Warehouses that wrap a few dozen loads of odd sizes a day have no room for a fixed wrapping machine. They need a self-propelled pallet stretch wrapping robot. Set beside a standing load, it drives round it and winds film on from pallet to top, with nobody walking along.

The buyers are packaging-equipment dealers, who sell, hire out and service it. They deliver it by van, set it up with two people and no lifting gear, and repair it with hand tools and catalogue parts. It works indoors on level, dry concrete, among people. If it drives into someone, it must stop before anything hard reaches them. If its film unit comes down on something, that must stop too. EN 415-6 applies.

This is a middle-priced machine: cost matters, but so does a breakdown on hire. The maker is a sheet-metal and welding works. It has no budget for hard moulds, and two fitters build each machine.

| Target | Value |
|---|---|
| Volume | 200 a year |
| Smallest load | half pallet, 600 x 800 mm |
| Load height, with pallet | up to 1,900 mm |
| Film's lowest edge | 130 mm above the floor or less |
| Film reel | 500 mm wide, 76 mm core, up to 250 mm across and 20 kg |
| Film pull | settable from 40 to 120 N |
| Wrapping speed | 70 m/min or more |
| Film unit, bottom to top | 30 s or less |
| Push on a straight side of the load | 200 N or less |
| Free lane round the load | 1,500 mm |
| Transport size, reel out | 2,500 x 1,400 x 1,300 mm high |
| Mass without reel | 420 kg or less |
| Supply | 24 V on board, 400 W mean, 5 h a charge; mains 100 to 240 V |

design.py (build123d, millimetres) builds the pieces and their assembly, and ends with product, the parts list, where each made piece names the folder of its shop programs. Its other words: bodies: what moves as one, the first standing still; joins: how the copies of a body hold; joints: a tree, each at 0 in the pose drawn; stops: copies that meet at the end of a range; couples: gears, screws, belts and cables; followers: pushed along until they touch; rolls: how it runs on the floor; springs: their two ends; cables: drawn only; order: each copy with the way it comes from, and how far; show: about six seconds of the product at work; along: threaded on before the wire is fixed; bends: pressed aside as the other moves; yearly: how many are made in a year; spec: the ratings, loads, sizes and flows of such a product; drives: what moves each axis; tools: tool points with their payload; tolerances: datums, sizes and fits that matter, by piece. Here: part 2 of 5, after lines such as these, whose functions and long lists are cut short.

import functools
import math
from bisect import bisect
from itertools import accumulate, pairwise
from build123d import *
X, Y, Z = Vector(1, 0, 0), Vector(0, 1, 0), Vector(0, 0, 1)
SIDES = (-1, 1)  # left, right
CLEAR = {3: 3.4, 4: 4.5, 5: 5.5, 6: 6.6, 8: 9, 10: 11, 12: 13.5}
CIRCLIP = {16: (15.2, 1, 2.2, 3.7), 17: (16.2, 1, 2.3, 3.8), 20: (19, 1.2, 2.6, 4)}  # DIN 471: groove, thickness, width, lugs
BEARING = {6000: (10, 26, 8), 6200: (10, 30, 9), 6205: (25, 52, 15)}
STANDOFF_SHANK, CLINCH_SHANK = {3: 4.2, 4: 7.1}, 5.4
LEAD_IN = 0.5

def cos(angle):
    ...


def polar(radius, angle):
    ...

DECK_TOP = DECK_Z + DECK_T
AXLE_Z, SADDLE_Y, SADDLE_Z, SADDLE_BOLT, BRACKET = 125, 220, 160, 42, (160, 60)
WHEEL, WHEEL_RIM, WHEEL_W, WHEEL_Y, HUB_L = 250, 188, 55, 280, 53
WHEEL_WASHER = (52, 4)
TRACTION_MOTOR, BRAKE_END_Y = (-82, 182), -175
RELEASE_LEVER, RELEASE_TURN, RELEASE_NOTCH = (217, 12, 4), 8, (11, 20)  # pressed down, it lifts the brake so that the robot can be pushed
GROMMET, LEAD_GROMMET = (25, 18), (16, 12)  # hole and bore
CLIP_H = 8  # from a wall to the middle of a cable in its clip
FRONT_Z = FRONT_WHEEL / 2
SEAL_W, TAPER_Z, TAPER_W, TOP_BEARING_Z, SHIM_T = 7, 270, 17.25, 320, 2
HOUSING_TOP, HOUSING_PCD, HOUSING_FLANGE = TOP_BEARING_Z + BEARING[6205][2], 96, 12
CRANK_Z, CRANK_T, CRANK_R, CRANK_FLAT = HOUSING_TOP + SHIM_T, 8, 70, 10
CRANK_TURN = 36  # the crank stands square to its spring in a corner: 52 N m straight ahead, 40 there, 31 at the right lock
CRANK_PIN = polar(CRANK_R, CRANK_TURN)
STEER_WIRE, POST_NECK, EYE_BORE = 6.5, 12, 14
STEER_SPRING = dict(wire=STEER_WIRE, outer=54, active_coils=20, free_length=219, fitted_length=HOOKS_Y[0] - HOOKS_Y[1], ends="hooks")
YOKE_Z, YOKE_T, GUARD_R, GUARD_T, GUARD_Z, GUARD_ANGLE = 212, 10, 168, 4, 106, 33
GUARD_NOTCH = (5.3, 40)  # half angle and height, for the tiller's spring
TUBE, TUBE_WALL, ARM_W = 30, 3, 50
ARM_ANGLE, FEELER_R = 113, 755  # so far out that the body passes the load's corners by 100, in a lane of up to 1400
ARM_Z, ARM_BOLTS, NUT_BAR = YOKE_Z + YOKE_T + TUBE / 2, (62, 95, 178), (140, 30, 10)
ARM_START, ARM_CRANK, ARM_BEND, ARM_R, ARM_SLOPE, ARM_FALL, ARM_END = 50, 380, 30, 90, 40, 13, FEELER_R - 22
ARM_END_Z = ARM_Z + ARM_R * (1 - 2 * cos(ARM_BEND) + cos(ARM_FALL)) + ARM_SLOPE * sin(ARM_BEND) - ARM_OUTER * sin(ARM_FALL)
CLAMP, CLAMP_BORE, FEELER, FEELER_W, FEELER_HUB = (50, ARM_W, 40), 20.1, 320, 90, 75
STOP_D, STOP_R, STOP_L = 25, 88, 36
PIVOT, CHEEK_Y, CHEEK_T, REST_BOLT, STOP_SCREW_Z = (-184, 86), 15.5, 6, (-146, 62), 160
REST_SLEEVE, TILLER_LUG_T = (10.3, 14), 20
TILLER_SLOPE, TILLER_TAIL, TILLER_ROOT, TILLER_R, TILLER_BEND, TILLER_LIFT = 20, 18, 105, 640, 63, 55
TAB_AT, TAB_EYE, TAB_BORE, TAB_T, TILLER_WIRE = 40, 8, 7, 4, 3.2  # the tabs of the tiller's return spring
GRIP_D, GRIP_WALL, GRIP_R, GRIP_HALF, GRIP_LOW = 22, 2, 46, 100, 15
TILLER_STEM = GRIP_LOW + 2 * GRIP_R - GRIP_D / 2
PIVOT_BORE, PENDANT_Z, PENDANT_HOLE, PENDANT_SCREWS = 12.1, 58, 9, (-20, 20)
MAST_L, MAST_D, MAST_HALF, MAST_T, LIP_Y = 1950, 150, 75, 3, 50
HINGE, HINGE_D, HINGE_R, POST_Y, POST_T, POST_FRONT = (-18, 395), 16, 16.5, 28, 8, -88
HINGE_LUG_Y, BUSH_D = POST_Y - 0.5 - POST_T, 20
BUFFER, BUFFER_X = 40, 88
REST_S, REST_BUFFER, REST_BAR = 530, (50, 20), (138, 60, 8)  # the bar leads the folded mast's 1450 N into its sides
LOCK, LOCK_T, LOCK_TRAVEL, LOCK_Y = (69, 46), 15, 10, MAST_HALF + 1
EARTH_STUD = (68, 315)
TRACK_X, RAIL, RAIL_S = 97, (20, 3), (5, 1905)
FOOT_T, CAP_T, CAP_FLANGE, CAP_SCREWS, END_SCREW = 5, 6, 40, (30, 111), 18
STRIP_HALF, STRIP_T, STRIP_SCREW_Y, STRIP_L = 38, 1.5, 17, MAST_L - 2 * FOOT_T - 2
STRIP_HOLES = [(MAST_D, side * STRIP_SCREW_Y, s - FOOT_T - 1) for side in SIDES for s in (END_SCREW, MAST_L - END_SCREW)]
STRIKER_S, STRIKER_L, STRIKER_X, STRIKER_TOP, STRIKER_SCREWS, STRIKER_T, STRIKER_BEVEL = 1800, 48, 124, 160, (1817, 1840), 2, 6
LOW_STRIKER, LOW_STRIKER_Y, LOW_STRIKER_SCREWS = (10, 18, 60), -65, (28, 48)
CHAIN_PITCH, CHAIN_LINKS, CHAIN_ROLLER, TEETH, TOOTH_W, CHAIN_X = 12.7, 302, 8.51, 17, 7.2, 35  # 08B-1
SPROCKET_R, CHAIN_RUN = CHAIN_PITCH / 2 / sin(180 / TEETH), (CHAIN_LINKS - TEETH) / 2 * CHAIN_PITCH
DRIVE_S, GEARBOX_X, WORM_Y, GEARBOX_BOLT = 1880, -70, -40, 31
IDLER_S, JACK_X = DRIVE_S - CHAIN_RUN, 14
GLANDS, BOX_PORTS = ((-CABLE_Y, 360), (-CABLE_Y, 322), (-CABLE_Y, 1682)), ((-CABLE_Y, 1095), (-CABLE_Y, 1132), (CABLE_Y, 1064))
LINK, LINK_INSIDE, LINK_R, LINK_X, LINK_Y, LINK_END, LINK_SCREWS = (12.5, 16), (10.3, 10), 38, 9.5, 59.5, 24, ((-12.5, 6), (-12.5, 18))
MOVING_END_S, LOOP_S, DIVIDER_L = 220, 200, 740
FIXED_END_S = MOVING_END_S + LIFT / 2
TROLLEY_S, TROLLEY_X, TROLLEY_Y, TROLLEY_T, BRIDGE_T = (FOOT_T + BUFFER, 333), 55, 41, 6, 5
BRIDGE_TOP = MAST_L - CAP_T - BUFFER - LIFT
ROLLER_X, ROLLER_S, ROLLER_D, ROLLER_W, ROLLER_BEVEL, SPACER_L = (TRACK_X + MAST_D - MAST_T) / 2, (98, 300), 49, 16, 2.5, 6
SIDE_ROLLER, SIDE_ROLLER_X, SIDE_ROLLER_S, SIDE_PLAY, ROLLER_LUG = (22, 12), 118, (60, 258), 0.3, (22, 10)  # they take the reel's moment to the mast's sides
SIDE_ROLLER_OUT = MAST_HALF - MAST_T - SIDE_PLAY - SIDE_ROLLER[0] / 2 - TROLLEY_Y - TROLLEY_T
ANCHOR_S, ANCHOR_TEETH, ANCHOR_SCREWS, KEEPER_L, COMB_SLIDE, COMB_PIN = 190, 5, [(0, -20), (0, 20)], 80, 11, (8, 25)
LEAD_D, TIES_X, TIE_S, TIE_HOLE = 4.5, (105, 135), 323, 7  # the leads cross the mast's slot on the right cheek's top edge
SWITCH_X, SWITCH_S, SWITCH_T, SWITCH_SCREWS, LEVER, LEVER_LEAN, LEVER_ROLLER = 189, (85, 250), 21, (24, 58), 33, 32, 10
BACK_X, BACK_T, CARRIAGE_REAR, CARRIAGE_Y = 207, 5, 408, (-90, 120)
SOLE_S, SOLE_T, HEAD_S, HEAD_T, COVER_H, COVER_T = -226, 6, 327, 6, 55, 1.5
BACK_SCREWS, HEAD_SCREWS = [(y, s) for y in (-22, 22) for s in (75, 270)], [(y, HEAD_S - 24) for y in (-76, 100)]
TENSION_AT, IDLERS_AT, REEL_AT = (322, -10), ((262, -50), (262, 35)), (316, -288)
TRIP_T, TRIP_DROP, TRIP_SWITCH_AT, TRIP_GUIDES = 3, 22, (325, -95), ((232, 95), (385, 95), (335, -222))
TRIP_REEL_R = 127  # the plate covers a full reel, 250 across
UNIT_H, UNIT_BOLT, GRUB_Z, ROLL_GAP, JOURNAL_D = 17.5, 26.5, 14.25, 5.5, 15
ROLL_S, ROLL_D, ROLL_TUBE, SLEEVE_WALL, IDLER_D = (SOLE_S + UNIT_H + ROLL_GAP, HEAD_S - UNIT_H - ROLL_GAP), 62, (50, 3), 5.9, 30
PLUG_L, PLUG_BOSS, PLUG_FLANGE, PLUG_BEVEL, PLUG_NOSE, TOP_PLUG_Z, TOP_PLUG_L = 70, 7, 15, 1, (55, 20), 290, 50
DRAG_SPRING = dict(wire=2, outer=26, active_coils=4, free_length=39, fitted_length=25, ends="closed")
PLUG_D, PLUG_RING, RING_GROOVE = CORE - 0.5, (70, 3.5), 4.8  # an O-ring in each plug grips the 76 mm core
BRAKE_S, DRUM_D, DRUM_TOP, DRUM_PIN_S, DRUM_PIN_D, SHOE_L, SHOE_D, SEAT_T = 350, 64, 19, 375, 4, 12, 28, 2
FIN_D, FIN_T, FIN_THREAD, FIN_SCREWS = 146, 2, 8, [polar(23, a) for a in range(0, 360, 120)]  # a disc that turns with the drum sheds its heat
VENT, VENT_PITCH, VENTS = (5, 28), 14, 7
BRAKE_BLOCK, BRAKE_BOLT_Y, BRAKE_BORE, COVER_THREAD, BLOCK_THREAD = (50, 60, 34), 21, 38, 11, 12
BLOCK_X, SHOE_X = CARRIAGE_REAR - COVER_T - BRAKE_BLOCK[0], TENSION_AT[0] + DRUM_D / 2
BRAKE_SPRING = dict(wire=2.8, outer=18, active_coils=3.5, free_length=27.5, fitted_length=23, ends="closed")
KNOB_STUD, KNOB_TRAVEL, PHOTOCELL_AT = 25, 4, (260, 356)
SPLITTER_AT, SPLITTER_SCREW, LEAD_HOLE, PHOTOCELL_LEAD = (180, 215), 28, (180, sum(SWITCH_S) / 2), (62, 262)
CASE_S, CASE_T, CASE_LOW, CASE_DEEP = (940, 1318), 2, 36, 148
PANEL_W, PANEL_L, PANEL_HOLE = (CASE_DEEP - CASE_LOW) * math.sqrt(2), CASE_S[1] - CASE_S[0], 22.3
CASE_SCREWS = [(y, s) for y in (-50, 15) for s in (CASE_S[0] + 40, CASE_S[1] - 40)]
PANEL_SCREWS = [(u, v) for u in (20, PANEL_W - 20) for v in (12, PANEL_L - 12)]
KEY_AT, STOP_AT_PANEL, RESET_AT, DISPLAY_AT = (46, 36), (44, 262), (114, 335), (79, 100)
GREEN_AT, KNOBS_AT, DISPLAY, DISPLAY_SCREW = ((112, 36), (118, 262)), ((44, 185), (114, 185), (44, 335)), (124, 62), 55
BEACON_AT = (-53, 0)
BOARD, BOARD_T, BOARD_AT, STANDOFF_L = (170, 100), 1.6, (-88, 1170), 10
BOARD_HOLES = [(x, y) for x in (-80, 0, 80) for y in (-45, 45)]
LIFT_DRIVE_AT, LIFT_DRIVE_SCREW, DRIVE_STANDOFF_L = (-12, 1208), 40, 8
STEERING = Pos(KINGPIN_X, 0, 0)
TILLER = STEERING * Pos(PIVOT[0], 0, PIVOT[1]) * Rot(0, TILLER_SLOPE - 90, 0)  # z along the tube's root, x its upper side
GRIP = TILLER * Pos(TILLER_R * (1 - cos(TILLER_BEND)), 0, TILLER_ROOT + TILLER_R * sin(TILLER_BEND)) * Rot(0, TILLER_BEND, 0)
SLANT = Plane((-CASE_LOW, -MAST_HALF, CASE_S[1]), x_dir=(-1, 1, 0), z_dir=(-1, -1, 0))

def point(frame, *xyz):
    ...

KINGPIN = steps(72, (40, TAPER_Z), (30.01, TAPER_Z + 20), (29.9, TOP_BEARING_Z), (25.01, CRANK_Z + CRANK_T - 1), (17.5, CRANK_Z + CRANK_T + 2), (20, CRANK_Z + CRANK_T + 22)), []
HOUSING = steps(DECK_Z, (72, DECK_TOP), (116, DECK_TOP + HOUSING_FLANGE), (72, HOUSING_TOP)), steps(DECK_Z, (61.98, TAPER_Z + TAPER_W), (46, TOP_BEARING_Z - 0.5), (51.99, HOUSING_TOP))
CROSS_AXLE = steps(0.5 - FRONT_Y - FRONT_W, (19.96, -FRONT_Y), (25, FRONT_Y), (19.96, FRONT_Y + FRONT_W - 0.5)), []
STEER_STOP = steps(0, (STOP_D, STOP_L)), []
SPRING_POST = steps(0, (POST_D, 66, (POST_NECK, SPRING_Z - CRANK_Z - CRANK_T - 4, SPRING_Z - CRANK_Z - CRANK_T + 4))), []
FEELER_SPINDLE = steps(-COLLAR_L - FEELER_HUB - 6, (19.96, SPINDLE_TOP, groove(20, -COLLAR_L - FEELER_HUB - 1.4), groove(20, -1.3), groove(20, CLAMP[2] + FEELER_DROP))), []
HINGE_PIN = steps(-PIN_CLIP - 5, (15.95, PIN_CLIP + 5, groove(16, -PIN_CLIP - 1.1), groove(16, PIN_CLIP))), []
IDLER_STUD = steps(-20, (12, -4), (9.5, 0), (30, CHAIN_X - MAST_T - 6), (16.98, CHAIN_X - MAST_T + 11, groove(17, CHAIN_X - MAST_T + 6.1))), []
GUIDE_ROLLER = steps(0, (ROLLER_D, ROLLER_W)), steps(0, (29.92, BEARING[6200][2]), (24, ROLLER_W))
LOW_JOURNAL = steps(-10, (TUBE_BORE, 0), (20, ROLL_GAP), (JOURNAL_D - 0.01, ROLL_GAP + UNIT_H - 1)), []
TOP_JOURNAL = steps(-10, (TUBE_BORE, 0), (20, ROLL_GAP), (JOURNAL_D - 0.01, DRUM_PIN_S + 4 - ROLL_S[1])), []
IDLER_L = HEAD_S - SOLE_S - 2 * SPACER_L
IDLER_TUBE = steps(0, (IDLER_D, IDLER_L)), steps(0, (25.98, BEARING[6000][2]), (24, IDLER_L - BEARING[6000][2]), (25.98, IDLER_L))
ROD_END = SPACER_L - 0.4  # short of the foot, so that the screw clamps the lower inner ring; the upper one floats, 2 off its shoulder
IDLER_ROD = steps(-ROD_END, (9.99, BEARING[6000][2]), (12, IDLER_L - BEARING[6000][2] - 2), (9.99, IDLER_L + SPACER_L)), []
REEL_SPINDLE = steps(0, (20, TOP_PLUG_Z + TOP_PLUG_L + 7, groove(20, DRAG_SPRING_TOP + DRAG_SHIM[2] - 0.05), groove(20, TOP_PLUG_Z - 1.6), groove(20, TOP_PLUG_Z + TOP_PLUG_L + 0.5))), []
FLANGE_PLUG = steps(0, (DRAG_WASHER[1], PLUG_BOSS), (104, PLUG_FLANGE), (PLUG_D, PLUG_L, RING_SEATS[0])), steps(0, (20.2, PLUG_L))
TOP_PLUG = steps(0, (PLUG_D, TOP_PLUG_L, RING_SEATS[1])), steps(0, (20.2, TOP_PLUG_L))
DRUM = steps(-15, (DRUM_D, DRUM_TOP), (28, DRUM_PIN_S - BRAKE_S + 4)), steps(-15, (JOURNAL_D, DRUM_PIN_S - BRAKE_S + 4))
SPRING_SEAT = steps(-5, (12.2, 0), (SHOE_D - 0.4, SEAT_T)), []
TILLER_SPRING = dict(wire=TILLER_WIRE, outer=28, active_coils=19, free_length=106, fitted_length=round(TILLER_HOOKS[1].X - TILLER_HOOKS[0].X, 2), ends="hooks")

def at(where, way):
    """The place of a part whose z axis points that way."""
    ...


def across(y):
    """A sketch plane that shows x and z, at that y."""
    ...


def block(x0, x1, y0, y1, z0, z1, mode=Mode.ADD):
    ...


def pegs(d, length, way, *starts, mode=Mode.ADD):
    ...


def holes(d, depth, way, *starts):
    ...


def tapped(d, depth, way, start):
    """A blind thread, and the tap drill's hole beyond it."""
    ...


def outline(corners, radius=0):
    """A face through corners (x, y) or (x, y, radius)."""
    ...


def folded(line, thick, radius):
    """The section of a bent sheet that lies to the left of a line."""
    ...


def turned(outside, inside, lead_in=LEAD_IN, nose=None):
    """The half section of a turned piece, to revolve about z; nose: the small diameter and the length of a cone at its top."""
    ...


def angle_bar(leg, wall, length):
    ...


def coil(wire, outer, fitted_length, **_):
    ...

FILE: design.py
# Steering, tiller and feeler

def plain_turned(shape, lead_in=LEAD_IN, nose=None):
    with BuildPart() as part:
        revolve(turned(*shape, lead_in, nose), Axis.Z)
    return part.part


def make_kingpin():
    with BuildPart() as pin:
        revolve(turned(*KINGPIN), Axis.Z)
        block(-15, 15, CRANK_FLAT, 15, CRANK_Z - 1, CRANK_Z + CRANK_T + 1, Mode.SUBTRACT)
        holes(25, 40, Y, (0, -20, FRONT_Z))
    return pin.part


def make_kingpin_housing():
    with BuildPart() as housing:
        revolve(turned(*HOUSING), Axis.Z)
        holes(CLEAR[8], HOUSING_FLANGE, Z, *[(*polar(HOUSING_PCD / 2, a), DECK_TOP) for a in range(45, 360, 90)])
    return housing.part


def make_cross_axle():
    with BuildPart() as axle:
        revolve(turned(*CROSS_AXLE), Axis.Z)
        for side in SIDES:
            tapped(8, 18, Z * -side, (0, 0, side * CROSS_AXLE[0][-1][2]))
    return axle.part


def make_yoke():
    inner = GUARD_R - GUARD_T
    with BuildPart() as yoke:
        with BuildSketch(Plane.XY.offset(YOKE_Z)):
            add(outline([(0, 0), polar(2 * inner, 180 - GUARD_ANGLE), polar(2 * inner, 180 + GUARD_ANGLE)]))
            Circle(inner, mode=Mode.INTERSECT)
            Circle(45)
            with Locations(Rot(0, 0, ARM_ANGLE) * Pos(ARM_BOLTS[-1] / 2, 0)):
                SlotCenterToCenter(ARM_BOLTS[-1], ARM_W + 4)
            fillet([v for v in vertices() if 30 < math.hypot(v.X, v.Y) < 60], 8)
            Circle(KINGPIN[0][0][0] / 2 + 0.15, mode=Mode.SUBTRACT)
            with Locations(*[polar(r, ARM_ANGLE) for r in ARM_BOLTS]):
                Circle(CLEAR[8] / 2, mode=Mode.SUBTRACT)
        extrude(amount=YOKE_T)
    return yoke.part


def make_guard():
    with BuildPart() as guard:
        with BuildSketch(Plane.XY.offset(GUARD_Z)):
            Circle(GUARD_R)
            Circle(GUARD_R - GUARD_T, mode=Mode.SUBTRACT)
            add(outline([(0, 0), polar(2 * GUARD_R, 180 - GUARD_ANGLE), polar(2 * GUARD_R, 180 + GUARD_ANGLE)]), mode=Mode.INTERSECT)
        extrude(amount=YOKE_Z + YOKE_T - GUARD_Z)
        with BuildSketch(Plane.XY.offset(GUARD_Z)):
            add(outline([(0, 0), *[polar(2 * GUARD_R, 180 + side * GUARD_NOTCH[0]) for side in SIDES]]))
        extrude(amount=GUARD_NOTCH[1], mode=Mode.SUBTRACT)
        holes(CLEAR[10], 2 * GUARD_T, X, (-GUARD_R - 1, 0, STOP_SCREW_Z))
    return guard.part


def make_clevis_cheek():
    behind = -math.sqrt((GUARD_R - GUARD_T) ** 2 - (CHEEK_Y + CHEEK_T) ** 2)
    with BuildPart() as cheek:
        with BuildSketch(Plane.XZ):
            add(outline([(behind, YOKE_Z), (behind, GUARD_Z - 1), (PIVOT[0] - 20, GUARD_Z - 1, 14), (PIVOT[0] - 20, 66, 14), (REST_BOLT[0], 44, 20), (-120, 52, 10), (-100, YOKE_Z)]))
            with Locations(PIVOT):
                Circle(12.2 / 2, mode=Mode.SUBTRACT)
            with Locations(REST_BOLT):
                Circle(10.5 / 2, mode=Mode.SUBTRACT)
        extrude(amount=CHEEK_T / 2, both=True)
    return cheek.part


def box_tube(path, wide=TUBE):
    with BuildPart() as tube:
        with BuildSketch(Plane(path @ 0, x_dir=Y, z_dir=path % 0)):
            RectangleRounded(wide, TUBE, TUBE_WALL + 1)
            RectangleRounded(wide - 2 * TUBE_WALL, TUBE - 2 * TUBE_WALL, 1, mode=Mode.SUBTRACT)
        sweep(path=path)
    return tube.part


def grip_point(*xyz):
    """A point given at the tiller's grip, in the tiller's own coordinates."""
    return point(TILLER.inverse() * GRIP, *xyz)


def make_tiller():
    with BuildLine() as line:
        root = Line((0, 0, -TILLER_TAIL), (0, 0, TILLER_ROOT))
        TangentArc(root @ 1, grip_point(0, 0, 0), tangent=Z)
        Line(grip_point(0, 0, 0), grip_point(0, 0, TILLER_STEM))
    inward = grip_point(1, 0, 0) - grip_point(0, 0, 0)
    with BuildPart() as tiller:
        add(box_tube(line.wire()))
        holes(PIVOT_BORE, TUBE, Y, (0, -TUBE / 2, 0))
        holes(4, TUBE_WALL, inward, *[grip_point(-TUBE / 2, 0, PENDANT_Z + s) for s in PENDANT_SCREWS])
        holes(PENDANT_HOLE, TUBE_WALL, inward, grip_point(-TUBE / 2, 0, PENDANT_Z))
    return tiller.part


def make_tiller_lug():
    under = [point(STEERING.inverse() * TILLER, -TUBE / 2, 0, s) for s in (-TILLER_TAIL + 2, 40)]
    toe = REST_BOLT[1] - REST_SLEEVE[1] / 2
    with BuildPart() as lug:
        with BuildSketch(Plane.XZ):
            add(outline([*[(p.X, p.Z) for p in under], (PIVOT[0] - 16, toe - 22, 15), (REST_BOLT[0] + 6, toe - 16, 5), (REST_BOLT[0] + 6, toe), (under[0].X + 4, toe, 4)]))
        extrude(amount=TILLER_LUG_T / 2, both=True)
    return lug.part


def make_spring_tab():
    with BuildPart() as tab:
        with BuildSketch(Plane.XZ):
            add(outline([(0, -11), (2 * TAB_EYE, -8, 7), (2 * TAB_EYE, 8, 7), (0, 11)]))
            with Locations((TAB_EYE, 0)):
                Circle(TAB_BORE / 2, mode=Mode.SUBTRACT)
        extrude(amount=TAB_T / 2, both=True)
    return tab.part


def make_grip_loop():
    with BuildLine(Plane.YZ) as line:
        low, high = GRIP_LOW, GRIP_LOW + 2 * GRIP_R
        Line((TUBE / 2, low), (GRIP_HALF, low))
        ThreePointArc((GRIP_HALF, low), (GRIP_HALF + GRIP_R, low + GRIP_R), (GRIP_HALF, high))
        Line((GRIP_HALF, high), (-GRIP_HALF, high))
        ThreePointArc((-GRIP_HALF, high), (-GRIP_HALF - GRIP_R, low + GRIP_R), (-GRIP_HALF, low))
        Line((-GRIP_HALF, low), (-TUBE / 2, low))
    with BuildPart() as loop:
        with BuildSketch(Plane((0, TUBE / 2, low), z_dir=Y)):
            Circle(GRIP_D / 2)
            Circle(GRIP_D / 2 - GRIP_WALL, mode=Mode.SUBTRACT)
        sweep(path=line.wire())
    return loop.part


def make_feeler_arm():
    with BuildLine(Plane.XZ) as line:
        lead, lead_out = (ARM_R * math.tan(math.radians(bend / 2)) for bend in (ARM_BEND, ARM_BEND + ARM_FALL))
        out, rise = polar(lead + ARM_SLOPE + lead_out, ARM_BEND)
        FilletPolyline((ARM_START, ARM_Z), (ARM_CRANK + lead, ARM_Z), (ARM_CRANK + lead + out, ARM_Z + rise), (ARM_END, ARM_END_Z), radius=ARM_R)
    with BuildPart() as arm:
        add(box_tube(line.wire(), ARM_W))
        holes(CLEAR[8], TUBE_WALL, Z, *[(r, 0, ARM_Z - TUBE / 2) for r in ARM_BOLTS])
    return arm.part


def make_arm_nut_bar():
    """It lies in the arm's tube, so that the bolts clamp one wall only."""
    with BuildPart() as bar:
        with BuildSketch():
            with Locations((ARM_START + NUT_BAR[0] / 2, 0)):
                RectangleRounded(*NUT_BAR[:2], 3)
            with Locations(*[(r, 0) for r in ARM_BOLTS]):
                Circle(8 / 2, mode=Mode.SUBTRACT)
        extrude(amount=NUT_BAR[2])
    return bar.part


def make_feeler_clamp():
    start, bevel = ARM_END - FEELER_R, CLAMP[2] / 2 * math.tan(math.radians(ARM_FALL))
    with BuildPart() as clamp:
        with BuildSketch(Plane.XZ):
            add(outline([(start - bevel, 0), (start + CLAMP[0], 0), (start + CLAMP[0], CLAMP[2]), (start + bevel, CLAMP[2])]))
        extrude(amount=CLAMP[1] / 2, both=True)
        holes(CLAMP_BORE, CLAMP[2], Z, (0, 0, 0))
        holes(10, CLAMP[0], X, (0, 0, CLAMP[2] / 2))
    return clamp.part


def make_feeler_spindle():
    return plain_turned(FEELER_SPINDLE)


def make_steering_stop():
    with BuildPart() as stop:
        revolve(turned(*STEER_STOP), Axis.Z)
        tapped(10, 20, -Z, (0, 0, STOP_L))
    return stop.part


def make_spring_crank():
    with BuildPart() as crank:
        with BuildSketch():
            with Locations(polar(CRANK_R / 2, CRANK_TURN)):
                SlotCenterToCenter(CRANK_R, 46, rotation=CRANK_TURN)
            with BuildSketch(mode=Mode.SUBTRACT):
                Circle(25.2 / 2)
                split(bisect_by=Plane.XZ.offset(-CRANK_FLAT - 0.1))
            with Locations(CRANK_PIN):
                Circle(CLEAR[10] / 2, mode=Mode.SUBTRACT)
        extrude(amount=CRANK_T)
    return crank.part


def make_spring_post():
    with BuildPart() as post:
        revolve(turned(*SPRING_POST), Axis.Z)
        tapped(10, 20, Z, (0, 0, 0))
    return post.part


def hooked(wire, outer, fitted_length, **_):
    r = (outer - wire) / 2
    with BuildPart() as spring:
        add(coil(wire, outer, fitted_length - 3 * r).moved(Pos(0, 0, 1.5 * r)))
        with Locations(*[at((0, 0, z), Y) for z in (r, fitted_length - r)]):
            Torus(r, wire / 2 - 0.05)
        block(-outer, outer, -outer, outer, 0, fitted_length, Mode.INTERSECT)
    return spring.part


def make_steering_spring():
    return hooked(**STEER_SPRING)


def make_tiller_spring():
    return hooked(**TILLER_SPRING)


def make_wheel_washer():
    with BuildPart() as washer:
        with BuildSketch():
            Circle(WHEEL_WASHER[0] / 2)
            Circle(CLEAR[8] / 2, mode=Mode.SUBTRACT)
        extrude(amount=WHEEL_WASHER[1])
    return washer.part


# Mast and lift

def mast_side_holes():
    holes(CLEAR[10], 2 * MAST_HALF, Y, (LOCK[0], -MAST_HALF, LOCK[1]))
    holes(CLEAR[6], 2 * MAST_HALF, Y, *[(x, -MAST_HALF, MAST_L - END_SCREW) for x in CAP_SCREWS])


def make_mast():
    """The front and the left side; the right side is welded on, as no punch reaches into so deep a lipped channel"""
    with BuildPart() as mast:
        with BuildSketch():
            add(folded([(0, MAST_HALF - MAST_T), (0, -MAST_HALF), (MAST_D, -MAST_HALF), (MAST_D, -LIP_Y)], MAST_T, MAST_T))
        extrude(amount=MAST_L)
        with BuildSketch(Plane.YZ):
            with Locations((0, IDLER_S)):
                SlotCenterToCenter(24, 12.5, rotation=90)
            with Locations((0, DRIVE_S)):
                Circle(30.3 / 2)
                with GridLocations(2 * GEARBOX_BOLT, 2 * GEARBOX_BOLT, 2, 2):
                    Circle(CLEAR[8] / 2)
            with Locations(*GLANDS):
                Circle(16.4 / 2)
            with Locations(*BOX_PORTS):
                Circle(GROMMET[0] / 2)
            with Locations(*CASE_SCREWS):
                Circle(5 / 2)
        extrude(amount=MAST_T, mode=Mode.SUBTRACT)
        mast_side_holes()
        holes(CLEAR[6], MAST_T, Y, (EARTH_STUD[0], -MAST_HALF, EARTH_STUD[1]))
        holes(5, MAST_T, Y, *[(STRIKER_X, -MAST_HALF, s) for s in STRIKER_SCREWS])
        holes(4, MAST_T, -X, *[(MAST_D, LOW_STRIKER_Y, s) for s in LOW_STRIKER_SCREWS])
    return mast.part


def make_mast_side():
    with BuildPart() as side:
        with BuildSketch():
            add(folded([(MAST_D, LIP_Y), (MAST_D, MAST_HALF), (0, MAST_HALF)], MAST_T, MAST_T))
        extrude(amount=MAST_L)
        mast_side_holes()
        holes(CLEAR[4], MAST_T, -Y, *[(LINK_X - x, MAST_HALF, FIXED_END_S + s) for x, s in LINK_SCREWS])
    return side.part


def make_mast_rail():
    return angle_bar(*RAIL, RAIL_S[1] - RAIL_S[0])


def make_chain_divider():
    return angle_bar(*RAIL, DIVIDER_L)


def make_rest_bar():
    with BuildPart() as bar:
        with BuildSketch(Plane.YZ):
            RectangleRounded(*REST_BAR[:2], 6)
        extrude(amount=-REST_BAR[2])
    return bar.part


def make_hinge_lug():
    with BuildPart() as lug:
        with BuildSketch(Plane.XZ):
            add(outline([(0, -32), (0, 32), (HINGE[0] - 4, 10), (HINGE[0] - 4, -10)]))
            with Locations((HINGE[0], 0)):
                Circle(HINGE_R)
                Circle(BUSH_D / 2, mode=Mode.SUBTRACT)
        extrude(amount=POST_T / 2, both=True)
    return lug.part


def make_hinge_pin():
    return plain_turned(HINGE_PIN)


def make_mast_foot():
    inside, under = MAST_HALF - MAST_T, MAST_D - STRIP_T
    with BuildPart() as foot:
        with BuildSketch():
            add(outline([(MAST_T, -inside, 4), (under - 2 * FOOT_T, -inside), (under - 2 * FOOT_T, inside), (MAST_T, inside, 4)]))
            with Locations((BUFFER_X, 0)):
                Circle(8 / 2, mode=Mode.SUBTRACT)
            with Locations((JACK_X, 0)):
                Circle(CLEAR[8] / 2, mode=Mode.SUBTRACT)
        extrude(amount=FOOT_T)
        with BuildSketch(Plane.XZ):
            add(folded([(under - 20, 0), (under, 0), (under, 34)], FOOT_T, FOOT_T))
        extrude(amount=30, both=True)
        holes(5, FOOT_T, -X, *[(under, side * STRIP_SCREW_Y, END_SCREW) for side in SIDES])
    return foot.part


def make_mast_cap():
    inside, under = MAST_HALF - MAST_T, MAST_D - STRIP_T
    with BuildPart() as cap:
        with BuildSketch(Plane.YZ.offset(MAST_T + 4)):
            add(folded([(inside, -CAP_FLANGE), (inside, 0), (-inside, 0), (-inside, -CAP_FLANGE)], CAP_T, CAP_T))
        extrude(amount=under - MAST_T - 4 - 2 * CAP_T)
        with BuildSketch(Plane.XZ):
            add(folded([(under, -CAP_FLANGE), (under, 0), (under - 20, 0)], CAP_T, CAP_T))
        extrude(amount=30, both=True)
        holes(6, 2 * inside, Y, *[(x, -inside, -END_SCREW) for x in CAP_SCREWS])
        holes(5, CAP_T, -X, *[(under, side * STRIP_SCREW_Y, -END_SCREW) for side in SIDES])
        holes(8, CAP_T, -Z, (BUFFER_X, 0, 0))
    return cap.part


def make_bright_strip():
    with BuildPart() as strip:
        with BuildSketch():
            add(folded([(MAST_D - 10, -STRIP_HALF), (MAST_D, -STRIP_HALF), (MAST_D, STRIP_HALF), (MAST_D - 10, STRIP_HALF)], STRIP_T, 2))
        extrude(amount=STRIP_L)
        holes(CLEAR[6], STRIP_T, -X, *STRIP_HOLES)
    return strip.part


def make_upper_striker():
    low, bend = STRIKER_X - 12, STRIKER_TOP - 2 * STRIKER_T
    with BuildPart() as striker:
        with BuildSketch(across(-MAST_HALF)):
            add(outline([(low, 0, 3), (bend - STRIKER_BEVEL, 0), (bend, STRIKER_BEVEL), (bend, STRIKER_L - STRIKER_BEVEL), (bend - STRIKER_BEVEL, STRIKER_L), (low, STRIKER_L, 3)]))
        extrude(amount=STRIKER_T)
        with BuildSketch(Plane.XY.offset(STRIKER_BEVEL)):
            add(folded([(low, -MAST_HALF - STRIKER_T), (STRIKER_TOP, -MAST_HALF - STRIKER_T), (STRIKER_TOP, -60)], STRIKER_T, STRIKER_T))
        extrude(amount=STRIKER_L - 2 * STRIKER_BEVEL)
        with BuildSketch(across(-MAST_HALF)):
            with Locations((STRIKER_X, sum(STRIKER_SCREWS) / 2 - STRIKER_S - 4)):
                SlotCenterToCenter(STRIKER_SCREWS[1] - STRIKER_SCREWS[0] + 8, CLEAR[5], rotation=90)
        extrude(amount=STRIKER_T, mode=Mode.SUBTRACT)
    return striker.part


def make_lower_striker():
    top = SWITCH_S[0] - LEVER_ROLLER / 2
    with BuildPart() as striker:
        block(0, LOW_STRIKER[0], -LOW_STRIKER[1] / 2, LOW_STRIKER[1] / 2, top - LOW_STRIKER[2], top)
        holes(CLEAR[4], LOW_STRIKER[0], X, *[(0, 0, s) for s in LOW_STRIKER_SCREWS])
    return striker.part


def make_idler_stud():
    with BuildPart() as stud:
        revolve(turned(*IDLER_STUD), Axis.Z)
        holes(8, 30, Y, (0, -15, JACK_X - MAST_T))
    return stud.part


def trolley_cheek(side):
    outer = TROLLEY_Y + TROLLEY_T
    with BuildPart() as cheek:
        with BuildSketch(Plane.XY.offset(TROLLEY_S[0])):
            add(folded([(TROLLEY_X, -outer), (BACK_X, -outer), (BACK_X, -9)], TROLLEY_T, 8))
        extrude(amount=TROLLEY_S[1] - TROLLEY_S[0])
        holes(10, TROLLEY_T, Y, *[(ROLLER_X, -outer, s) for s in ROLLER_S])
        holes(6, TROLLEY_T, -X, *[(BACK_X, y, s) for y, s in BACK_SCREWS if y < 0])
        holes(LEAD_GROMMET[0], TROLLEY_T, Y, (LEAD_HOLE[0], -outer, LEAD_HOLE[1]))
        if side < 0:
            holes(4, TROLLEY_T, Y, *[(SWITCH_X, -outer, s + way * k) for s, way in zip(SWITCH_S, (1, -1)) for k in SWITCH_SCREWS])
            block(CHAIN_X - 9, TROLLEY_X, -outer, -TROLLEY_Y, ANCHOR_S - KEEPER_L / 2, ANCHOR_S + KEEPER_L / 2)  # keeps the chain in the comb
        else:
            holes(4, TROLLEY_T, Y, *[(LINK_X + 2 * LINK_R + x, -outer, MOVING_END_S + s) for x, s in LINK_SCREWS])
            holes(TIE_HOLE, TROLLEY_T, Y, *[(x, -outer, TIE_S) for x in TIES_X])
            holes(4, TROLLEY_T, Y, *[(SPLITTER_AT[0], -outer, SPLITTER_AT[1] + k * SPLITTER_SCREW) for k in SIDES])
            mirror(about=Plane.XZ, mode=Mode.REPLACE)
    return cheek.part


def make_left_trolley_cheek():
    return trolley_cheek(-1)


def make_right_trolley_cheek():
    return trolley_cheek(1)


def make_trolley_bridge():
    with BuildPart() as bridge:
        with BuildSketch(Plane.XZ):
            add(folded([(BUFFER_X + 24, BRIDGE_TOP), (TROLLEY_X, BRIDGE_TOP), (TROLLEY_X, TROLLEY_S[0]), (BUFFER_X + 24, TROLLEY_S[0])], BRIDGE_T, BRIDGE_T))
        extrude(amount=TROLLEY_Y, both=True)
        with BuildSketch(Plane.YZ.offset(TROLLEY_X)):
            with Locations(*[(y + COMB_SLIDE / 2, ANCHOR_S + s) for y, s in ANCHOR_SCREWS]):
                SlotCenterToCenter(COMB_SLIDE, 8.4)  # the comb slides clear of the chain
            with Locations((0, ANCHOR_S)):
                Circle(COMB_PIN[0] / 2 + 0.15)
        extrude(amount=BRIDGE_T, mode=Mode.SUBTRACT)
    return bridge.part


def make_roller_lug():
    size, thick = ROLLER_LUG
    with BuildPart() as lug:
        with BuildSketch():
            add(outline([(0, -size / 2), (size, -size / 2, 6), (size, size / 2, 6), (0, size / 2)]))
            with Locations((SIDE_ROLLER_OUT, 0)):
                Circle(6 / 2, mode=Mode.SUBTRACT)
        extrude(amount=-thick)
    return lug.part


def anchor_rollers():
    """Where the chain's rollers lie in the comb, from its middle."""
    first = (DRIVE_S - ANCHOR_S) % CHAIN_PITCH
    return [first + (k - 3) * CHAIN_PITCH for k in range(ANCHOR_TEETH + 2)]


def make_chain_comb():
    """Its teeth stand between the rollers of the left run, which is the nearer to the reel."""
    ends = anchor_rollers()
    with BuildPart() as comb:
        with BuildSketch(Plane.YZ):
            add(outline([(12, ends[0], 4), (-SPROCKET_R - 4, ends[0]), (-SPROCKET_R - 4, ends[-1]), (12, ends[-1], 4)]))
            with Locations(*[(-SPROCKET_R - 5, s) for s in ends]):
                SlotCenterToCenter(10, CHAIN_ROLLER + 0.1, mode=Mode.SUBTRACT)
            with Locations(*ANCHOR_SCREWS):
                Circle(8 / 2, mode=Mode.SUBTRACT)
            Circle(6 / 2, mode=Mode.SUBTRACT)
        extrude(amount=TROLLEY_T / 2, both=True)
    return comb.part


def make_guide_roller():
    return plain_turned(GUIDE_ROLLER, ROLLER_BEVEL)


# Film carriage

def make_carriage_back():
    with BuildPart() as back:
        with BuildSketch(Plane.YZ.offset(BACK_X)):
            add(outline([(CARRIAGE_Y[0], SOLE_S), (CARRIAGE_Y[1], SOLE_S), (CARRIAGE_Y[1], HEAD_S), (CARRIAGE_Y[0], HEAD_S)]))
            with Locations(*BACK_SCREWS):
                Circle(CLEAR[6] / 2, mode=Mode.SUBTRACT)
            with Locations(*HEAD_SCREWS):
                Circle(5 / 2, mode=Mode.SUBTRACT)
            with Locations(PHOTOCELL_LEAD):
                Circle(LEAD_GROMMET[0] / 2, mode=Mode.SUBTRACT)
        extrude(amount=BACK_T)
    return back.part


def unit_bolts():
    return [(TENSION_AT[0], TENSION_AT[1] + side * UNIT_BOLT) for side in SIDES]


def sole(inset=0):
    (x, y), (left, right), front, rear = REEL_AT, CARRIAGE_Y, BACK_X + inset, CARRIAGE_REAR - inset
    wide, tip = 42 - inset, y - 50 + inset
    return outline([(front, right - inset, 2 + inset), (front, left, inset), (x - wide, tip, 38 - inset), (x + wide, tip, 38 - inset), (rear, left, 20), (rear, right - inset, 10)])


def make_carriage_foot():
    with BuildPart() as foot:
        with BuildSketch(Plane.XY.offset(SOLE_S)):
            add(sole())
            with Locations(TRIP_SWITCH_AT):
                Circle(12 / 2, mode=Mode.SUBTRACT)
            with Locations(REEL_AT):
                Circle(CLEAR[12] / 2, mode=Mode.SUBTRACT)
            with Locations(*IDLERS_AT):
                Circle(CLEAR[6] / 2, mode=Mode.SUBTRACT)
            with Locations(*unit_bolts()):
                Circle(6 / 2, mode=Mode.SUBTRACT)
            with Locations(*TRIP_GUIDES):
                Circle(CLEAR[8] / 2, mode=Mode.SUBTRACT)
        extrude(amount=-SOLE_T)
    return foot.part


def make_trip_plate():
    """It hangs under the foot on three pins that rise with it, and stops the descent when it meets something"""
    with BuildPart() as plate:
        with BuildSketch():
            add(sole(6))
            with Locations(REEL_AT):
                Circle(TRIP_REEL_R)
            with Locations(*TRIP_GUIDES):
                Circle(6.2 / 2, mode=Mode.SUBTRACT)
        extrude(amount=TRIP_T)
    return plate.part


def block_bolts():
    return [(BLOCK_X + 22, TENSION_AT[1] + side * BRAKE_BOLT_Y) for side in SIDES]

def make_head_plate():
    with BuildPart() as plate:
        with BuildSketch(across(CARRIAGE_Y[1] - 3)):
            add(folded([(CARRIAGE_REAR - COVER_T - 0.5, HEAD_S + HEAD_T), (BACK_X + BACK_T, HEAD_S + HEAD_T), (BACK_X + BACK_T, HEAD_S - 40)], HEAD_T, HEAD_T))
        extrude(amount=CARRIAGE_Y[1] - CARRIAGE_Y[0] - 6)
        holes(CLEAR[5], HEAD_T, X, *[(BACK_X + BACK_T, y, s) for y, s in HEAD_SCREWS])
        holes(20, HEAD_T, Z, (*TENSION_AT, HEAD_S))
        holes(LEAD_GROMMET[0], HEAD_T, Z, (PHOTOCELL_AT[0], PHOTOCELL_LEAD[0], HEAD_S))
        holes(CLEAR[6], HEAD_T, Z, *[(*p, HEAD_S) for p in IDLERS_AT])
        holes(6, HEAD_T, Z, *[(*p, HEAD_S) for p in unit_bolts()])
        holes(CLEAR[5], HEAD_T, Z, *[(*p, HEAD_S) for p in block_bolts()])
    return plate.part


def make_head_cover():
    (y0, y1), top, bend = CARRIAGE_Y, HEAD_S + COVER_H, 2 * COVER_T
    with BuildPart() as cover:
        with BuildSketch(across(y1 - bend)):
            add(folded([(CARRIAGE_REAR, HEAD_S), (CARRIAGE_REAR, top), (BACK_X, top), (BACK_X, HEAD_S)], COVER_T, COVER_T))
        extrude(amount=y1 - y0 - 2 * bend)
        with BuildSketch(Plane.YZ.offset(BACK_X + bend)):
            add(folded([(y1, HEAD_S), (y1, top), (y0, top), (y0, HEAD_S)], COVER_T, COVER_T))
        extrude(amount=CARRIAGE_REAR - BACK_X - 2 * bend)
        for y in (y0, y1 - COVER_T):
            block(BACK_X, CARRIAGE_REAR, y, y + COVER_T, HEAD_S, top - bend - 1)  # the sides close the corners
        holes(CLEAR[8], COVER_T, -X, (CARRIAGE_REAR, TENSION_AT[1], BRAKE_S))
        holes(CLEAR[4], COVER_T, -X, *[(CARRIAGE_REAR, y, BRAKE_S) for _, y in block_bolts()])
        holes(18.3, COVER_T, -Y, (PHOTOCELL_AT[0], y1, PHOTOCELL_AT[1]))
        with BuildSketch(Plane((BACK_X, TENSION_AT[1], BRAKE_S + 5), x_dir=Y, z_dir=X), Plane((TENSION_AT[0] + 20, y1, BRAKE_S + 5), x_dir=X, z_dir=-Y)):
            with GridLocations(VENT_PITCH, 0, VENTS, 1):
                SlotOverall(VENT[1], VENT[0], rotation=90)
        extrude(amount=COVER_T, mode=Mode.SUBTRACT)
    return cover.part


def make_tension_roller_tube():
    return coil(ROLL_TUBE[1], ROLL_TUBE[0], ROLL_S[1] - ROLL_S[0])


def make_tension_roller_sleeve():
    return coil(SLEEVE_WALL, ROLL_D, ROLL_S[1] - ROLL_S[0])


def make_lower_journal():
    return plain_turned(LOW_JOURNAL)


def make_upper_journal():
    with BuildPart() as journal:
        revolve(turned(*TOP_JOURNAL), Axis.Z)
        holes(DRUM_PIN_D, JOURNAL_D, Y, (0, -JOURNAL_D / 2, DRUM_PIN_S - ROLL_S[1]))
    return journal.part


def make_idler_roller():
    return plain_turned(IDLER_TUBE)


def make_idler_rod():
    with BuildPart() as rod:
        revolve(turned(*IDLER_ROD), Axis.Z)
        tapped(6, 14, Z, (0, 0, -ROD_END))
        tapped(6, 14, -Z, (0, 0, IDLER_L + SPACER_L))
    return rod.part


def make_reel_spindle():
    with BuildPart() as spindle:
        revolve(turned(*REEL_SPINDLE), Axis.Z)
        tapped(12, 24, Z, (0, 0, 0))
    return spindle.part


def make_flange_plug():
    return plain_turned(FLANGE_PLUG, PLUG_BEVEL, PLUG_NOSE)


def make_top_plug():
    return plain_turned(TOP_PLUG, PLUG_BEVEL, PLUG_NOSE)


def make_drag_spring():
    return coil(**DRAG_SPRING)


def make_brake_drum():
    with BuildPart() as drum:
        revolve(turned(*DRUM), Axis.Z)
        holes(DRUM_PIN_D, DRUM_D, Y, (0, -DRUM_D / 2, DRUM_PIN_S - BRAKE_S))
        for p in FIN_SCREWS:
            tapped(4, FIN_THREAD, -Z, (*p, DRUM_TOP))
    return drum.part


def make_cooling_disc():
    with BuildPart() as disc:
        with BuildSketch():
            Circle(FIN_D / 2)
            Circle(DRUM[0][1][0] / 2 + 0.5, mode=Mode.SUBTRACT)
            with Locations(*FIN_SCREWS):
                Circle(CLEAR[4] / 2, mode=Mode.SUBTRACT)
        extrude(amount=FIN_T)
    return disc.part


def make_brake_block():
    length, wide, high = BRAKE_BLOCK
    with BuildPart() as part:
        block(0, length, -wide / 2, wide / 2, -high / 2, high / 2)
        holes(SHOE_D, BRAKE_BORE, X, (0, 0, 0))
        holes(8, length, X, (0, 0, 0))
        for x, y in block_bolts():
            tapped(5, BLOCK_THREAD, Z, (x - BLOCK_X, y - TENSION_AT[1], -high / 2))
        for side in SIDES:
            tapped(4, COVER_THREAD, -X, (length, side * BRAKE_BOLT_Y, 0))
    return part.part


def make_spring_seat():
    return plain_turned(SPRING_SEAT)


def make_brake_spring():
    return coil(**BRAKE_SPRING)


# Control box

CASE_LINE = [(-CASE_LOW, -MAST_HALF), (0, -MAST_HALF), (0, MAST_HALF), (-CASE_DEEP, MAST_HALF), (-CASE_DEEP, CASE_DEEP - CASE_LOW - MAST_HALF)]


def make_control_case():
    with BuildPart() as case:
        with BuildSketch(Plane.XY.offset(CASE_S[0] + CASE_T)):
            add(folded(CASE_LINE, CASE_T, CASE_T))
        extrude(amount=PANEL_L - 2 * CASE_T)
        holes(CLEAR[5], CASE_T, -X, *[(0, y, s) for y, s in CASE_SCREWS])
        holes(GROMMET[0], CASE_T, -X, *[(0, *port) for port in BOX_PORTS])
        holes(STANDOFF_SHANK[3], CASE_T, -Y, *[(BOARD_AT[0] - y, MAST_HALF, BOARD_AT[1] + x) for x, y in BOARD_HOLES])
        holes(STANDOFF_SHANK[4], CASE_T, -X, *[(0, LIFT_DRIVE_AT[0] + k * LIFT_DRIVE_SCREW, LIFT_DRIVE_AT[1]) for k in SIDES])
    return case.part


def case_end(top):
    """A lid with a flange that the panel is screwed to."""
    with BuildPart() as end:
        with BuildSketch(Plane.XY.offset(CASE_S[1])):
            add(outline([CASE_LINE[0], *[(*c, 2 * CASE_T) for c in CASE_LINE[1:4]], CASE_LINE[4]]))
        extrude(amount=-CASE_T)
        split(bisect_by=SLANT.offset(-2 * CASE_T), keep=Keep.BOTTOM)
        with BuildSketch(Plane(SLANT.from_local_coords((10, 0, 0)), x_dir=SLANT.y_dir, z_dir=SLANT.x_dir)):
            add(folded([(20, 0), (0, 0), (0, -10)], CASE_T, CASE_T))
        extrude(amount=PANEL_W - 20)
        holes(CLINCH_SHANK, CASE_T, -SLANT.z_dir, *[SLANT.from_local_coords(p) for p in PANEL_SCREWS if p[1] < PANEL_L / 2])
        if top:
            holes(PANEL_HOLE, CASE_T, -Z, (*BEACON_AT, CASE_S[1]))
        else:
            mirror(about=Plane.XY.offset(sum(CASE_S) / 2), mode=Mode.REPLACE)
    return end.part


def make_case_top():
    return case_end(True)


def make_case_bottom():
    return case_end(False)


def make_control_panel():
    with BuildPart() as panel:
        with BuildSketch():
            RectangleRounded(PANEL_W, PANEL_L, 3, align=Align.MIN)
            with Locations(KEY_AT, STOP_AT_PANEL, RESET_AT, *GREEN_AT, *KNOBS_AT):
                Circle(PANEL_HOLE / 2, mode=Mode.SUBTRACT)
            with Locations(*PANEL_SCREWS):
                Circle(CLEAR[4] / 2 + 0.25, mode=Mode.SUBTRACT)
            with Locations(DISPLAY_AT):
                RectangleRounded(DISPLAY[0] - 28, DISPLAY[1] - 10, 2, mode=Mode.SUBTRACT)
                with GridLocations(2 * DISPLAY_SCREW, 0, 2, 1):
                    Circle(CLEAR[4] / 2, mode=Mode.SUBTRACT)
        extrude(amount=CASE_T)
    return panel.part


def make_control_board():
    with BuildPart() as board:
        with BuildSketch():
            Rectangle(*BOARD)
            with Locations(*BOARD_HOLES):
                Circle(3.2 / 2, mode=Mode.SUBTRACT)
        extrude(amount=BOARD_T)
    return board.part


# Standard parts

def hexagon(flats, z0, z1, mode=Mode.ADD):
    extrude(outline([polar(flats / 2 / cos(30), a) for a in range(0, 360, 60)]).moved(Pos(0, 0, z0)), z1 - z0, mode=mode)


def shank(d, length):
    revolve(Plane.XZ * outline([(0, 0), (0, -length), (d / 2 - 0.5, -length), (d / 2, 0.5 - length), (d / 2, 0)]), Axis.Z)


@functools.cache
def cap_screw(d, length):
    head, key = {3: (5.5, 2.5), 4: (7, 3), 5: (8.5, 4), 6: (10, 5), 8: (13, 6), 10: (16, 8)}[d]
    with BuildPart() as screw:
        revolve(Plane.XZ * outline([(0, 0), (head / 2, 0), (head / 2, 0.9 * d), (head / 2 - 0.08 * d, d), (0, d)]), Axis.Z)
        shank(d, length)
        hexagon(key, 0.45 * d, d, Mode.SUBTRACT)
    return screw.part


@functools.cache
def button_screw(d, length):
    head, key = {4: (7.6, 2.5), 5: (9.5, 3), 6: (10.5, 4), 8: (14, 5), 10: (17.5, 6)}[d]
    with BuildPart() as screw:
        with BuildSketch(Plane.XZ):
            with BuildLine():
                Polyline((0.38 * d, 0.55 * d), (0, 0.55 * d), (0, 0), (head / 2, 0), (head / 2, 0.08 * d))
                RadiusArc((head / 2, 0.08 * d), (0.38 * d, 0.55 * d), -0.9 * d)
            make_face()
        revolve(axis=Axis.Z)
        shank(d, length)
        hexagon(key, 0.2 * d, d, Mode.SUBTRACT)
    return screw.part


HEXAGON = {4: (7, 2.8, 3.2, 2.2), 6: (10, 4, 5.2, 3.2), 8: (13, 5.3, 6.8, 4), 10: (16, 6.4, 8.4, 5), 12: (18, 7.5, 10.8, 6), 16: (24, 10, 14.8, 8), 20: (30, 12.5, 18, 10)}  # flats; height of head, nut and thin nut


@functools.cache
def sunk_screw(d, length):
    with BuildPart() as screw:
        revolve(Plane.XZ * outline([(0, 0), (d, 0), (d, -0.12 * d), (d / 2, -0.62 * d), (0, -0.62 * d)]), Axis.Z)
        shank(d, length)
        hexagon(2 * d / 3, -0.4 * d, 0, Mode.SUBTRACT)
    return screw.part


@functools.cache
def hex_bolt(d, length):
    with BuildPart() as bolt:
        hexagon(HEXAGON[d][0], 0, HEXAGON[d][1])
        shank(d, length)
    return bolt.part


@functools.cache
def nut(d, kind="lock"):
    flats, high = HEXAGON[d][0], HEXAGON[d][3 if kind == "thin" else 2]
    with BuildPart() as part:
        hexagon(flats, 0, high)
        if kind == "lock":
            pegs(0.9 * flats, max(0.3 * d, 1.8), Z, (0, 0, high))
        holes(d, 2 * d, Z, (0, 0, 0))
    return part.part


@functools.cache
def ring(bore, outside, high):
    return coil((outside - bore) / 2, outside, high)


@functools.cache
def circlip(d):
    seat, thick, wide, lug = CIRCLIP[d]
    with BuildPart() as clip:
        with BuildSketch():
            with Locations((0, 0.2 * wide)):
                Circle(seat / 2 + 0.8 * wide)
            Rectangle(0.58 * d, d, align=(Align.CENTER, Align.MAX))
            Circle(seat / 2 + lug, mode=Mode.INTERSECT)
            Circle(seat / 2, mode=Mode.SUBTRACT)
            Rectangle(0.18 * d, d, align=(Align.CENTER, Align.MAX), mode=Mode.SUBTRACT)
            with Locations(*[polar((seat + lug) / 2, side * 19 - 90) for side in SIDES]):
                Circle(lug / 4, mode=Mode.SUBTRACT)  # for the pliers
        extrude(amount=thick)
    return clip.part


def inner_ring(number):
    bore, outside, wide = BEARING[number]
    return ring(bore, bore + 0.32 * (outside - bore), wide)


def outer_ring(number):
    bore, outside, wide = BEARING[number]
    return ring(bore + 0.32 * (outside - bore) + 0.1, outside, wide)


def revolved(*corners):
    with BuildPart() as part:
        revolve(Plane.XZ * outline(corners), Axis.Z)
    return part.part


def make_taper_cone():
    return revolved((15, 0), (23, 0), (28.4, TAPER_W - 14), (25.2, 16), (15, 16))


def make_taper_cup():
    return revolved((28.5, TAPER_W - 14), (31, TAPER_W - 14), (31, TAPER_W), (25, TAPER_W))


@functools.cache
def parallel_key(length):
    with BuildPart() as key:
        with BuildSketch():
            SlotOverall(length, 6)
        extrude(amount=6)
    return key.part


@functools.cache
def shoulder_screw(d, length):
    head, high, threaded = {8: (13, 5.5, 11), 12: (18, 9, 16)}[d]
    with BuildPart() as screw:
        pegs(head, high, Z, (0, 0, 0))
        pegs(d - 0.04, length, -Z, (0, 0, 0))
        shank(d - 2, length + threaded)
        hexagon(d / 2, 0.45 * high, high, Mode.SUBTRACT)
    return screw.part


@functools.cache
def star_knob(size, d, length, bush=False):
    high, hub = 0.65 * size, 1.75 * d
    with BuildPart() as knob:
        with BuildSketch(Plane.XY.offset(high / 2)):
            Circle(size / 2)
            with PolarLocations(0.62 * size, 7):
                Circle(0.2 * size, mode=Mode.SUBTRACT)
            fillet(vertices(), 0.05 * size)
        extrude(amount=high / 2)
        pegs(hub, high / 2, Z, (0, 0, 0))
        if bush:
            holes(d, length, Z, (0, 0, 0))
        else:
            shank(d, length)
    return knob.part


def make_wing_screw():
    with BuildPart() as screw:
        pegs(14, 9, Z, (0, 0, 0))
        with BuildSketch(Plane.XZ):
            add(outline([(-6, 3), (6, 3), (17, 16), (15, 32), (-15, 32), (-17, 16)], 4))
        extrude(amount=3.5, both=True)
        shank(5, 20)
    return screw.part


def make_eye_bolt():
    """The eye's middle is the origin; the shank points to -z."""
    with BuildPart() as bolt:
        with Locations(Rot(90, 0, 0)):
            Torus(EYE_BORE / 2 + 3.5, 3.5)
        pegs(10, 47, -Z, (0, 0, -11))
    return bolt.part


def stud_buffer(d, high):
    with BuildPart() as buffer:
        revolve(Plane.XZ * outline([(0, 0), (d / 2, 0), (d / 2, high, 3), (0, high)]), Axis.Z)
        shank(8, 10)
    return buffer.part


@functools.cache
def grommet(hole, bore, wall):
    r = hole / 2
    return revolved((bore / 2, -2), (r, -2), (r + 1, 0), (r, 0), (r, wall), (r + 3, wall), (r + 3, wall + 2), (bore / 2, wall + 2))


def make_gland():
    with BuildPart() as gland:
        revolve(Plane.XZ * outline([(0, -8), (8, -8), (8, 0), (7.6, 3.5), (7.6, 5.5), (9.5, 5.5), (9.5, 25, 4), (0, 25)]), Axis.Z)
        hexagon(19, 0, 3.5)
        hexagon(19, 7, 19)
        holes(10.5, 33, Z, (0, 0, -8))
    return gland.part


def make_clinch_nut():
    return revolved((2, -0.9), (CLINCH_SHANK / 2, -0.9), (CLINCH_SHANK / 2, 0), (3.95, 0), (3.95, 2), (2, 2))


def make_plug_ring():
    bore, cord = PLUG_RING
    with BuildPart() as part:
        Torus((bore + cord) / 2, cord / 2)
    return part.part


@functools.cache
def cable_clip(d):
    """The cable runs along x."""
    with BuildPart() as clip:
        block(-9.5, 9.5, -9.5, 9.5, 0, 2)
        block(-4, 4, -3, 3, 0, CLIP_H)
        pegs(d + 3, 8, X, (-4, 0, CLIP_H))
        holes(d + 0.4, 8, X, (-4, 0, CLIP_H))
    return clip.part


def make_cable_tie():
    """Drawn tight through a hole in the trolley's cheek, at the origin, and over two leads on its edge."""
    low, top, half, band = 3, TROLLEY_S[1] + 2 * LEAD_D - TIE_S, TROLLEY_T / 2, 1.2
    with BuildPart() as tie:
        block(-1.8, 1.8, -half - band, half + band, low - band, top + band)
        block(-3, 3, -3, 3, top, top + 4.5)
        block(-1.8, 1.8, -half, half, low, top, Mode.SUBTRACT)
    return tie.part


def make_earth_tag():
    with BuildPart() as tag:
        pegs(12, 1, Z, (0, 0, 0))
        block(-14, 0, -2.5, 2.5, 0, 1)
        pegs(5, 10, -X, (-12, 0, 2.5))
        holes(CLEAR[6], 1, Z, (0, 0, 0))
    return tag.part


# Bought units

def tyre(d, rim, wide):
    return revolved((rim / 2, 0), (d / 2, 2, 7), (d / 2, wide - 2, 7), (rim / 2, wide))


def wheel_centre(rim, wide, hub, bore, hub_length):
    """A cast centre whose web steps in and out five times."""
    with BuildPart() as centre:
        revolve(Plane.XZ * outline([(bore / 2, 0), (rim / 2, 0), (rim / 2, wide), (rim / 2 - 5, wide, 2), (rim / 2 - 7, wide - 9), (hub / 2 + 2, wide - 7), (hub / 2, hub_length), (bore / 2, hub_length)]), Axis.Z)
        for z, turn, depth in ((wide, 0, 8 - wide), (0, 36, wide - 15)):
            with BuildSketch(Plane.XY.offset(z)):
                with PolarLocations(0, 5, turn):
                    add(outline([polar(hub / 2 + 3, -12), polar(rim / 2 - 8, -16), (rim / 2 - 8, 0), polar(rim / 2 - 8, 16), polar(hub / 2 + 3, 12)]))
            extrude(amount=depth, mode=Mode.SUBTRACT)
    return centre.part


def make_drive_wheel_centre():
    with BuildPart() as centre:
        add(wheel_centre(WHEEL_RIM, WHEEL_W, 54, 20, HUB_L))
        block(0, 12.8, -3, 3, 0, HUB_L, Mode.SUBTRACT)
    return centre.part


def make_feeler_tyre():
    with BuildPart() as part:
        revolve(Plane.XZ * outline([(72, -30), (114, -FEELER_W / 2 - 2, 44), (FEELER / 2, 5 - FEELER_W / 2, 26), (FEELER / 2, FEELER_W / 2 - 5, 26), (114, FEELER_W / 2 + 2, 44), (72, 30)]), Axis.Z)
        for side in SIDES:
            with Locations((0, 0, side * 28)):
                with PolarLocations(FEELER / 2, 30, 3 * side):
                    Box(14, 3, 30, mode=Mode.SUBTRACT)  # tread
    return part.part


def make_feeler_rim():
    half = [(26, FEELER_HUB / 2 - 2), (26, 6), (52, 6), (66, 30), (72, 30)]
    return revolved((15.1, -FEELER_HUB / 2 + 2), *[(r, -z) for r, z in half], *half[::-1], (15.1, FEELER_HUB / 2 - 2))


def make_axle_case():
    (mx, mz), end = TRACTION_MOTOR, WHEEL_Y - 8
    with BuildPart() as case:
        pegs(45, 2 * end, Y, (0, -end, AXLE_Z))
        with BuildSketch(across(110)):
            with Locations((0, AXLE_Z)):
                Circle(72)
            with Locations(TRACTION_MOTOR):
                Circle(58)
            fillet([v for v in vertices() if abs(math.dist((v.X, v.Y), TRACTION_MOTOR) - 58) < 0.1 and abs(math.dist((v.X, v.Y), (0, AXLE_Z)) - 72) < 0.1], 60)
        extrude(amount=80)
        pegs(72, 104, Y, (0, 18, AXLE_Z))
        pegs(14, 50, Y, *[(x, 45, AXLE_Z + z) for x, z in (polar(74, a) for a in range(-150, 91, 48))])  # bosses of the case's screws
        for side in SIDES:
            block(-56, 56, side * SADDLE_Y - 25, side * SADDLE_Y + 25, SADDLE_Z - 10, SADDLE_Z)
            block(-20, 20, side * SADDLE_Y - 25, side * SADDLE_Y + 25, AXLE_Z, SADDLE_Z)
            holes(CLEAR[10], 10, -Z, *[(k * SADDLE_BOLT, side * SADDLE_Y, SADDLE_Z) for k in SIDES])
            holes(25.06, 140, Y * -side, (0, side * end, AXLE_Z))
    return case.part


def make_traction_motor():
    with BuildPart() as motor:
        pegs(104, 160, Z, (0, 0, 0))
        block(-20, 20, 45, 62, 120, 150)  # terminals
    return motor.part


def make_traction_brake():
    return revolved((0, -45), (45, -45), (45, 0, 6), (5.03, 0), (5.03, -14), (0, -14))


def make_release_lever():
    long, wide, thick = RELEASE_LEVER
    with BuildPart() as lever:
        with BuildSketch(Plane.XY.offset(0.5)):
            Circle(wide)
            with Locations((long / 2, 0)):
                SlotOverall(long, wide)
        extrude(amount=thick)
        pegs(10, 14, -Z, (0, 0, 0.5))
        pegs(18, 18, -X, (long, 0, 0.5 + thick / 2))
    return lever.part
